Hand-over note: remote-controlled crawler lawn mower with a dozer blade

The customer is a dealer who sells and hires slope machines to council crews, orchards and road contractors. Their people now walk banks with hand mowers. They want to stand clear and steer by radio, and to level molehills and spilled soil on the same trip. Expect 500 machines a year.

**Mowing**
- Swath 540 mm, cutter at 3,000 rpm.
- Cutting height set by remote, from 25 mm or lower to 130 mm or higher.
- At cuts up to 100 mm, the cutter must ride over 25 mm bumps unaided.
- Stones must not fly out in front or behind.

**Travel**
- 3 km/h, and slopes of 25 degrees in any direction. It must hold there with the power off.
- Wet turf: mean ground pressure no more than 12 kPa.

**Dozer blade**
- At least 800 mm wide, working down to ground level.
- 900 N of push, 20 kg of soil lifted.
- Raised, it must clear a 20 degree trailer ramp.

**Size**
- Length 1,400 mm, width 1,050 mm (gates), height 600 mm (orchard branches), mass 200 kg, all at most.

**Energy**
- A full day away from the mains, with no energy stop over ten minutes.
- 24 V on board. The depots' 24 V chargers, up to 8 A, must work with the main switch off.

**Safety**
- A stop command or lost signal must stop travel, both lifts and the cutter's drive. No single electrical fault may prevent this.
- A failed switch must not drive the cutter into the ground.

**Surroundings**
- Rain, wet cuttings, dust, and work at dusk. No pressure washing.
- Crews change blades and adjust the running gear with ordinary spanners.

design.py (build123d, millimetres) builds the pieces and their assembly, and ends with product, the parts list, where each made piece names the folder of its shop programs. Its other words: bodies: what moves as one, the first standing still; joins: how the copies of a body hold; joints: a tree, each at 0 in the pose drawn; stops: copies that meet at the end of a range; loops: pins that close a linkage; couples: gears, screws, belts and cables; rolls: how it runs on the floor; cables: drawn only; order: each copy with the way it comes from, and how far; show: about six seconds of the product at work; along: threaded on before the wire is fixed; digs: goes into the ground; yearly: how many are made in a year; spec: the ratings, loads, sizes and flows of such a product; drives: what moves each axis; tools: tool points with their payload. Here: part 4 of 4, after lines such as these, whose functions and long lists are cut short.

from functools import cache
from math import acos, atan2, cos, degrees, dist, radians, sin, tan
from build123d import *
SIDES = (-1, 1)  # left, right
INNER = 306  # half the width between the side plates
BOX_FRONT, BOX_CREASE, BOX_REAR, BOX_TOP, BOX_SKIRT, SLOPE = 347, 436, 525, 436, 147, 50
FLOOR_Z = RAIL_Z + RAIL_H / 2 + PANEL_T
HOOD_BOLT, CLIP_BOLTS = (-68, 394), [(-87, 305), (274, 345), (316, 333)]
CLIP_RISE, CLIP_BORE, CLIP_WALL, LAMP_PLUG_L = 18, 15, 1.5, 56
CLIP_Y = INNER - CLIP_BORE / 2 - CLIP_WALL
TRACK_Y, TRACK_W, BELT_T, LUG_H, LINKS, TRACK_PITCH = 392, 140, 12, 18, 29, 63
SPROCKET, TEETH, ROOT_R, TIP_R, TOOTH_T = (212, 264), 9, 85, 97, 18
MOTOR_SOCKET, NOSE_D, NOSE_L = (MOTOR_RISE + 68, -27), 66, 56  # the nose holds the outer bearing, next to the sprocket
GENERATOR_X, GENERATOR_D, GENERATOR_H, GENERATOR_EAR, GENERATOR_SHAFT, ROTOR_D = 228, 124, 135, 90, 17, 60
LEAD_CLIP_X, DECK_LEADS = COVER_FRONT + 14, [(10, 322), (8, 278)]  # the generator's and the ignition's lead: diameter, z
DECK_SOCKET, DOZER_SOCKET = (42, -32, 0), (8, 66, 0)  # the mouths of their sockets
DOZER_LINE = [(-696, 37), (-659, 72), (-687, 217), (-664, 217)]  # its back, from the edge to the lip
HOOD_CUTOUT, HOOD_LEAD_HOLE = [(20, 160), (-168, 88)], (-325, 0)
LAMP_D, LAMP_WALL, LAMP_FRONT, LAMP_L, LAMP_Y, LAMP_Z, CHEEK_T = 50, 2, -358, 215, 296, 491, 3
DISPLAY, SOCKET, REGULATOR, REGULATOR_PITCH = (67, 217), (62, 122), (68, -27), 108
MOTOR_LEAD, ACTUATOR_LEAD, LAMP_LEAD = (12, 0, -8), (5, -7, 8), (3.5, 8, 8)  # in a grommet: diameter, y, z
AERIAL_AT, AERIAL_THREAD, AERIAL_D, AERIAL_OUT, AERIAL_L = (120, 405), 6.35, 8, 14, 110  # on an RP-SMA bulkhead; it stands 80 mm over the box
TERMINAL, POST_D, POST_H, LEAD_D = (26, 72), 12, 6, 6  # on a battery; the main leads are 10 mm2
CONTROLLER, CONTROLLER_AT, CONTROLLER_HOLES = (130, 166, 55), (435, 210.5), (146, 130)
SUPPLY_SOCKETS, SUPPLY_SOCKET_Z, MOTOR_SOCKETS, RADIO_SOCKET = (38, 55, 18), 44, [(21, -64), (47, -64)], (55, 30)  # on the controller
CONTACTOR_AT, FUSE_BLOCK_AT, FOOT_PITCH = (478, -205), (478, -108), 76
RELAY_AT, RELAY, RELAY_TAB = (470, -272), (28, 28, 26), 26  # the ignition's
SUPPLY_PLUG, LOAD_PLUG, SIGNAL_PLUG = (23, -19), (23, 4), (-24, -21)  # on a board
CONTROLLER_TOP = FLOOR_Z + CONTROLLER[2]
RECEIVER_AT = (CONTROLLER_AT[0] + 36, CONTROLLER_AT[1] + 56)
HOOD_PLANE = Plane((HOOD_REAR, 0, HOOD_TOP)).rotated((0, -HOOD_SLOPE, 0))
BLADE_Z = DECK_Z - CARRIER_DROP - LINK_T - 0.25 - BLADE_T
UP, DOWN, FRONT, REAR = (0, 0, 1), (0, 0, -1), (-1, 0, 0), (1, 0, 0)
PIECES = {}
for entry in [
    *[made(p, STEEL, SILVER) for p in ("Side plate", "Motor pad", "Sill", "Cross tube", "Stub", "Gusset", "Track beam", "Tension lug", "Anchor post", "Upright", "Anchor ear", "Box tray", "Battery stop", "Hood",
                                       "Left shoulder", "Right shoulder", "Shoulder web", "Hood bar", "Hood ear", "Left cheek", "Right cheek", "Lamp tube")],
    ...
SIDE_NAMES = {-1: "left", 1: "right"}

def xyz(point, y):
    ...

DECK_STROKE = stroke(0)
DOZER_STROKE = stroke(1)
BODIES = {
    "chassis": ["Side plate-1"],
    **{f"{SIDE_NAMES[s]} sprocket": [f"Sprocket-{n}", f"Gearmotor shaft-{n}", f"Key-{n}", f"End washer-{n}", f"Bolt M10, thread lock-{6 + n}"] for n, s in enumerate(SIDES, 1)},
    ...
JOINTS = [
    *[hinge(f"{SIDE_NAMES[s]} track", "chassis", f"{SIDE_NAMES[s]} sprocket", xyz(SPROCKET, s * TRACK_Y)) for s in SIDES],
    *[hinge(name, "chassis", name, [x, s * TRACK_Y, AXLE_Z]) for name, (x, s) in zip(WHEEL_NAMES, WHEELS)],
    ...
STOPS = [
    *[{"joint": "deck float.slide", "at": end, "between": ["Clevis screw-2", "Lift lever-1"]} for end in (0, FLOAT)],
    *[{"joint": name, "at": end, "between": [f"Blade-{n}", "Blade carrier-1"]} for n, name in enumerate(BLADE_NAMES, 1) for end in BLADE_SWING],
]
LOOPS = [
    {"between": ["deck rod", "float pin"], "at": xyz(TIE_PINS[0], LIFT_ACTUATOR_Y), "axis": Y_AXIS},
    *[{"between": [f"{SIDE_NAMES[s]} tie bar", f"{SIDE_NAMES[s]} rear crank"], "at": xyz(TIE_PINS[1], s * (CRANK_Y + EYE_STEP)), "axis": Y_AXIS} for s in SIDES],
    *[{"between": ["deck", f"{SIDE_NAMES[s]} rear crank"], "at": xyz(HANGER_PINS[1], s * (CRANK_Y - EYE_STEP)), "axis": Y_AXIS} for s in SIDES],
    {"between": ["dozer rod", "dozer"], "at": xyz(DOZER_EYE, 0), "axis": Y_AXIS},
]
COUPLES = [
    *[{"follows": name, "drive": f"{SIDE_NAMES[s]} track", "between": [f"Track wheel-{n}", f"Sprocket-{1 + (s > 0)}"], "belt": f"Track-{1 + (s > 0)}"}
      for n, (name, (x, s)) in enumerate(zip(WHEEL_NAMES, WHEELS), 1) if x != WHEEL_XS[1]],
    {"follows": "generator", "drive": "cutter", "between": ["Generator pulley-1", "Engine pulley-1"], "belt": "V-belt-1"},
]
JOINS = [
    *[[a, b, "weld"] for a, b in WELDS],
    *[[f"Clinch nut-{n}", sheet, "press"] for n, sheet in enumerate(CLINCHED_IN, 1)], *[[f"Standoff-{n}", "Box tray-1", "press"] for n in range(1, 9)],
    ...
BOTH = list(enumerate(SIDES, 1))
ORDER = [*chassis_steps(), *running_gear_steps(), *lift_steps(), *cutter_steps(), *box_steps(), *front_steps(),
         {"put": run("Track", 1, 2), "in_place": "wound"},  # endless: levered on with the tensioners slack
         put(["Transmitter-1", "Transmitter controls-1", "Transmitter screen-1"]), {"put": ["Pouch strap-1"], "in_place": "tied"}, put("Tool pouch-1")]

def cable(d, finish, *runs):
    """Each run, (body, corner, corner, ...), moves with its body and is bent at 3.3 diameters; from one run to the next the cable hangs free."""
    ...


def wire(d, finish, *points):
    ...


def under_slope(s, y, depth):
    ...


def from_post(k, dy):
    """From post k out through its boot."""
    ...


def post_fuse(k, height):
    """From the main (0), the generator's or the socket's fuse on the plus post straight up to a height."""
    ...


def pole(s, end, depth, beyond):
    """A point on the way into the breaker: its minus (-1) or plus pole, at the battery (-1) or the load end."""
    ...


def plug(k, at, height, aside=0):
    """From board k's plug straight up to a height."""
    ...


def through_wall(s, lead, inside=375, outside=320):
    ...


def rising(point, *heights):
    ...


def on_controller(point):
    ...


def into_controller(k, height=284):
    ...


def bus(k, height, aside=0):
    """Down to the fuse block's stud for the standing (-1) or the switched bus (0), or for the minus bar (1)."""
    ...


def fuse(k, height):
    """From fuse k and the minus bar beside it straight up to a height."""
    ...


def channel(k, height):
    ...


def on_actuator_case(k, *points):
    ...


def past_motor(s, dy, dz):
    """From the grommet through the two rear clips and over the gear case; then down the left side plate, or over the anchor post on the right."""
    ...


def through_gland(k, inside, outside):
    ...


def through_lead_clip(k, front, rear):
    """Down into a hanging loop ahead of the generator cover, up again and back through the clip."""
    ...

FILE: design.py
def lamp_plug(s, way, reach):
    """Out of the front (-1) or the rear end of a lamp's plug."""
    x, z = CLIP_BOLTS[0]
    return [(x + way * (LAMP_PLUG_L / 2 + along), s * CLIP_Y, z + CLIP_RISE) for along in (0, reach)]


def lamp_feed(s):
    """Along the side plate, under the front clip and round into the plug."""
    low = [(x, s * (INNER - 6), 292) for x in ((40, -135) if s < 0 else (5, -135))]
    return [*through_wall(s, LAMP_LEAD, 375, 333), *past_motor(s, 3, 2), *low, *lamp_plug(s, -1, 20)[::-1]]


def lamp_lead(s):
    to_lamp = [(x, s * LAMP_Y, LAMP_Z - drop) for x, drop in ((-58, 31), (-85, 20), (-115, 16), (LAMP_FRONT + 70, 16))]
    return [*lamp_plug(s, 1, 34), (-25, s * (INNER - 7), 400), (-38, s * (INNER - 5), 440), *to_lamp]


def motor_lead(s):
    y, z = s * (INNER + MOTOR_SOCKET[1]), SPROCKET[1] + MOTOR_SOCKET[0]
    return [(268, y, z), (SPROCKET[0] + 13, y, z)]


RED, SHEATH, RIBBON = "red rubber", "black rubber", "#c8742c plastic"
CONTACTOR_IN, CONTACTOR_OUT = [(CONTACTOR_AT[0], CONTACTOR_AT[1] + s * 12) for s in SIDES]
CONTACTOR_TOP = FLOOR_Z + 70
LEAD_HOLE = [tuple(HOOD_PLANE.from_local_coords((*HOOD_LEAD_HOLE, height))) for height in (-40, 22)]

# Rails
#   24 V battery: two 12 V 20 Ah blocks in series. Every lead from the plus post starts at a fuse on it: 80 A to the breaker, 10 mm2;
#   40 A to the regulator, 6 mm2, by which the generator floats the blocks at 27.4 V and carries the drives, 32 A;
#   10 A to the charging socket, so that the blocks are charged with the breaker off.
#   24 V main: through the 63 A breaker, 10 mm2, to the contactor and to the fuse block's standing bus: 1 A for the voltmeter,
#   3 A for the controller's logic, by way of the charging socket's break contact, and 3 A for board 3.
#   24 V drive: through the 100 A contactor, 10 mm2, to the controller's bridges, 2 x 26 A rated, 2 x 60 A for seconds,
#   and to the fuse block's switched bus: 7.5 A for each actuator's board.
#   5 V: from the controller's logic to the receiver, 0.1 A, so that the radio is up before the contactor closes; each board makes its own.
# Loads and inputs
#   Track motors: one controller channel each; three phases, Hall encoder and brake coil share a 12 mm loom. The controller's fan is inside it.
#   Deck and dozer actuators: boards 1 and 2, two relays as a reversing bridge, 4 A; the limit switches are inside them.
#   Board 3: its first relay feeds board 4, its second the lamps, 0.8 A.
#   Board 4: its first relay pulls in the ignition relay, whose break contact else earths the ignition; its second pulls in the contactor.
# Stop
#   The transmitter's switch has three places. Stop: all is dropped. Start: board 4 and the ignition relay are on, so that the engine is
#   pulled with tracks, deck and dozer dead. Drive: the contactor is in as well; after a loss of power or signal the switch must go back first.
#   Stop or loss of signal drops the relays of boards 3 and 4, which lie in series, each with its own channels, processor and watchdog:
#   either board alone cuts the four electric drives, sets the brakes and earths the ignition. So does the breaker, and so does a plug
#   in the charging socket, which takes the supply from the controller's logic and with it from the receiver.
# The leads to the rear cover have loops, so that it can be lifted and tipped back; lamps and dozer actuator unplug for the hood. The two leads
# to the deck are held by gland and clip only, and their loops open as it sinks. A lead's cores are drawn as one, and its lugs with their bolts,
# the plugs in the box and the cable ties are left out
CABLES = [
    wire(LEAD_D, SHEATH, *from_post(0, -40), (446, -287, 340), (446, -287, 270), (498, -287, 270), (498, -284, 322), (440, -278, 396), (410, -262, 424),
         pole(-1, -1, 28, 38), pole(-1, -1, 28, 0)),  # battery minus
    wire(LEAD_D, RED, from_post(1, 0)[0], from_post(2, 0)[0]),  # series link
    wire(LEAD_D, RED, *post_fuse(0, 402), (418, -30, 402), (410, -100, 423), pole(1, -1, 28, 38), pole(1, -1, 28, 0)),  # battery plus
    wire(LEAD_D, RED, pole(1, 1, 28, 0), pole(1, 1, 28, 22), (506, -120, 312), (460, -120, 312), (460, -170, 304), *rising(CONTACTOR_IN, 286, CONTACTOR_TOP)),
    wire(LEAD_D, RED, *rising(CONTACTOR_OUT, CONTACTOR_TOP, 284), *into_controller(0)),
    wire(LEAD_D, SHEATH, pole(-1, 1, 28, 0), pole(-1, 1, 28, 36), (511, -160, 296), (511, 10, 296), (511, 10, 252), *bus(1, 252, 3)),  # minus, to its bar and on to the controller
    wire(LEAD_D, SHEATH, *bus(1, 276, -3)[::-1], *into_controller(1, 276)),
    *[wire(LEAD_D, RED, (x + 4, y, CONTACTOR_TOP - 6), (x + out_to, y, CONTACTOR_TOP - 6), *bus(k, CONTACTOR_TOP - 6 + rise))
      for (x, y), k, out_to, rise in ((CONTACTOR_IN, -1, 36, -12), (CONTACTOR_OUT, 0, 26, 10))],  # the standing and the switched bus
    wire(5, RED, *post_fuse(1, 398), (452, 62, 398), (452, 72, 300), (498, 72, 300), *[under_slope(REGULATOR[0] + 20, y, 10) for y in (66, REGULATOR[1] + REGULATOR_PITCH / 2 + 10)]),  # charge
    wire(5, SHEATH, under_slope(REGULATOR[0] - 32, -60, 12), under_slope(8, -60, 12), pole(-1, -1, 12, 24), pole(-1, -1, 12, 0)),
    wire(4, RED, *post_fuse(2, 395), (440, 90, 392), (440, 104, 300), (476, 104, 300), under_slope(SOCKET[0], SOCKET[1] - 4, 46), under_slope(SOCKET[0], SOCKET[1] - 4, 24)),  # charging socket
    wire(4, SHEATH, under_slope(SOCKET[0], SOCKET[1] + 4, 24), under_slope(SOCKET[0], SOCKET[1] + 4, 54), under_slope(30, SOCKET[1] + 4, 48), under_slope(20, 90, 14), under_slope(16, 40, 20), under_slope(16, -50, 20),
         under_slope(REGULATOR[0] - 32, -50, 12)),
    wire(3, SHEATH, *fuse(0, 304), (445, 40, 320), (440, 90, 312), (425, 150, 318), (418, DISPLAY[1], 312), under_slope(*DISPLAY, 36), under_slope(*DISPLAY, 22)),  # voltmeter
    wire(3, SHEATH, *fuse(1, 268), (450, -100, 268), *into_controller(2, 268)),  # the controller's logic
    wire(3, SHEATH, *rising(on_controller((SUPPLY_SOCKETS[2], -CONTROLLER[1] / 2 - 4)), FLOOR_Z + SUPPLY_SOCKET_Z + 7, 262), (505, 122, 262), (505, 122, 320),
         under_slope(SOCKET[0] + 7, SOCKET[1], 50), under_slope(SOCKET[0] + 7, SOCKET[1], 24)),  # its plus core, out to the charging socket's break contact and back
    wire(4, SHEATH, *fuse(2, 240), *plug(2, SUPPLY_PLUG, 240)[::-1]),
    *[wire(5, SHEATH, *fuse(5 - k, height), (442, 110, height), *plug(k, SUPPLY_PLUG, height)[::-1]) for k, height in ((0, 288), (1, 296))],  # supply of the actuators' boards
    wire(3, SHEATH, *plug(2, LOAD_PLUG, 236, 4), *plug(3, SUPPLY_PLUG, 236)[::-1]),  # board 3 feeds board 4
    wire(2.5, RIBBON, *channel(2, 272), *rising(on_controller(RADIO_SOCKET), 272, CONTROLLER_TOP + 6)),  # steering, speed and 5 V
    *[wire(2.5, RIBBON, *channel(k + 3, height), *plug(k, SIGNAL_PLUG, height)[::-1]) for k, height in ((0, 280), (1, 276))],
    *[wire(2.5, RIBBON, *channel(3 - k, height), (440, 110, height), *plug(k, SIGNAL_PLUG, 250)[::-1]) for k, height in ((2, 276), (3, 270))],
    wire(3, SHEATH, *plug(3, LOAD_PLUG, 232, -4), (513, 40, 232), (513, -165, 225), (CONTACTOR_AT[0] + 8, -165, 225), (CONTACTOR_AT[0] + 8, CONTACTOR_AT[1] + 22.6, 225)),  # contactor coil
    wire(3, SHEATH, *plug(3, LOAD_PLUG, 240, 4), (518, 45, 238), (518, RELAY_AT[1], 232), *rising((RELAY_AT[0] + 8, RELAY_AT[1]), 232, FLOOR_Z + RELAY[2])),  # ignition relay's coil
    wire(MOTOR_LEAD[0], SHEATH, *rising(on_controller(MOTOR_SOCKETS[0]), CONTROLLER_TOP + 8, 325), (392, 148, 384), *through_wall(-1, MOTOR_LEAD, 392, 312), *motor_lead(-1)),
    wire(MOTOR_LEAD[0], SHEATH, *rising(on_controller(MOTOR_SOCKETS[1]), CONTROLLER_TOP + 8, 315), *through_wall(1, MOTOR_LEAD, 385, 312), *motor_lead(1)),
    wire(LAMP_LEAD[0], SHEATH, *plug(2, LOAD_PLUG, 300, -6), (440, -30, 330), (440, -40, 372), (375, -60, 400), *lamp_feed(-1)),
    wire(LAMP_LEAD[0], SHEATH, *plug(2, LOAD_PLUG, 300, -2), (440, 108, 334), (380, 165, 325), (378, 235, 325), (385, 270, 345), *lamp_feed(1)),
    *[wire(LAMP_LEAD[0], SHEATH, *lamp_lead(s)) for s in SIDES],
    wire(2, SHEATH, (RECEIVER_AT[0] + 22.5, RECEIVER_AT[1], CONTROLLER_TOP + 7), (512, RECEIVER_AT[1], CONTROLLER_TOP + 7), (500, 285, 320), (400, 170, 400),
         *[(x, *AERIAL_AT) for x in (372, BOX_FRONT + 9)]),  # aerial
    cable(DECK_LEADS[0][0], SHEATH, ("chassis", *[under_slope(REGULATOR[0] - 18, y, 10) for y in (REGULATOR[1] - REGULATOR_PITCH / 2 - 10, -135)], (398, -135, 412), (398, 110, 412),
                                     *through_gland(0, 405, 305), (272, 262, 442)),
          ("deck", *through_lead_clip(0, 110, GENERATOR_X), (GENERATOR_X, 41, DECK_LEADS[0][1]))),  # generator
    cable(DECK_LEADS[1][0], SHEATH, ("chassis", *rising((RELAY_AT[0] - 6, RELAY_AT[1]), FLOOR_Z + RELAY[2], 262), (442, -255, 310), (442, -140, 320), (442, -135, 380), (380, -118, 418), (378, 165, 416),
                                     *through_gland(1, 384, 305), (272, 240, 432)),
          ("deck", *through_lead_clip(1, 124, 205), (205, 88, 278), (130, 44, 290), (90, 44, 290))),  # ignition stop
    cable(ACTUATOR_LEAD[0], SHEATH, ("chassis", *plug(0, LOAD_PLUG, 340), *through_wall(1, ACTUATOR_LEAD), (250, 285, 385), (90, 285, 397), (60, 262, 405)),
          ("deck actuator", *on_actuator_case(0, (DECK_SOCKET[0], DECK_SOCKET[1] - 6, 0), DECK_SOCKET))),
    cable(ACTUATOR_LEAD[0], SHEATH, ("chassis", *plug(1, LOAD_PLUG, 305), (400, 225, 310), (366, 190, 335), (366, 130, 380), (366, -200, 384), *through_wall(-1, ACTUATOR_LEAD, 380, 329), *past_motor(-1, -2, -2),
                                     (40, -301, 338), (-300, -301, 338), (-380, -288, 316), (-380, -110, 300), *LEAD_HOLE, (-335, -8, 392), (-285, -30, 412), (-283, -16, 464)),
          ("dozer actuator", *on_actuator_case(1, (-22, 84, 0), DOZER_SOCKET))),
]

product = {
    "name": "Radio-controlled crawler lawn mower",
    "yearly": 500,
    "pieces": PIECES, "bodies": BODIES, "joins": JOINS, "joints": JOINTS, "stops": STOPS, "loops": LOOPS, "couples": COUPLES, "cables": CABLES, "order": ORDER,
    "drives": [
        *[{"joint": f"{SIDE_NAMES[s]} track", "by": [f"Gearmotor-{n}", f"Gearmotor shaft-{n}"], "rated": 42, "peak": 95, "speed": 600, "brake": True} for n, s in BOTH],
        {"joint": "cutter", "by": ["Engine-1", "Crankshaft-1"], "rated": 12, "peak": 14, "speed": 18000},
        *[{"joint": f"{name.lower()} lift", "by": [f"{name} actuator-1", f"{name} actuator rod-1"], "rated": 1500, "peak": 1800, "speed": 10, "brake": True} for name in ("Deck", "Dozer")],  # held by the self-locking screw, not by a brake
    ],
    "rolls": {"along": [-1, 0, 0], "wheels": [[f"{SIDE_NAMES[s]} road roller", f"Track wheel-{3 * n - 1}"] for n, s in BOTH]},
    "digs": ["Dozer blade-1"],
    "show": [
        {"light": True, "seconds": 0.4},
        {"move": {"dozer lift": DOZER_STROKE[0], "cutter": 360}, "seconds": 1},
        {"move": {"deck lift": DECK_STROKE[0] + 10, "deck float.slide": 0, "cutter": 1080}, "seconds": 1.2},
        {"move": {"left track": -360, "right track": -360, "roll": TEETH * TRACK_PITCH, "cutter": 2520}, "seconds": 2, "steady": True},
        {"move": {"deck lift": DECK_STROKE[1], "deck float.slide": 0, "dozer lift": DOZER_STROKE[1] - 5, "cutter": 3240}, "seconds": 1.4},
    ],
    # It carries no payload: the dozer's 20 kg are an estimate of the soil that it lifts.
    "tools": [{"on": "Dozer blade-1", "at": xyz(DOZER_LINE[0], 0), "payload_kg": 20}, {"on": "Blade carrier-1", "at": [0, 0, BLADE_Z], "payload_kg": 0}],
    "spec": {"grams": 150000, "volts": 24, "watts": 1250, "rpm": 3000,
             "loads": [{"on": "Dozer blade-1", "newtons": 900, "way": list(REAR), "at": xyz(DOZER_LINE[1], 0)}, *[{"joint": f"{SIDE_NAMES[s]} track", "newton_metres": 95} for s in SIDES],
                       *[{"joint": name, "newtons": 1500} for name in ("deck lift", "dozer lift")]]},
}
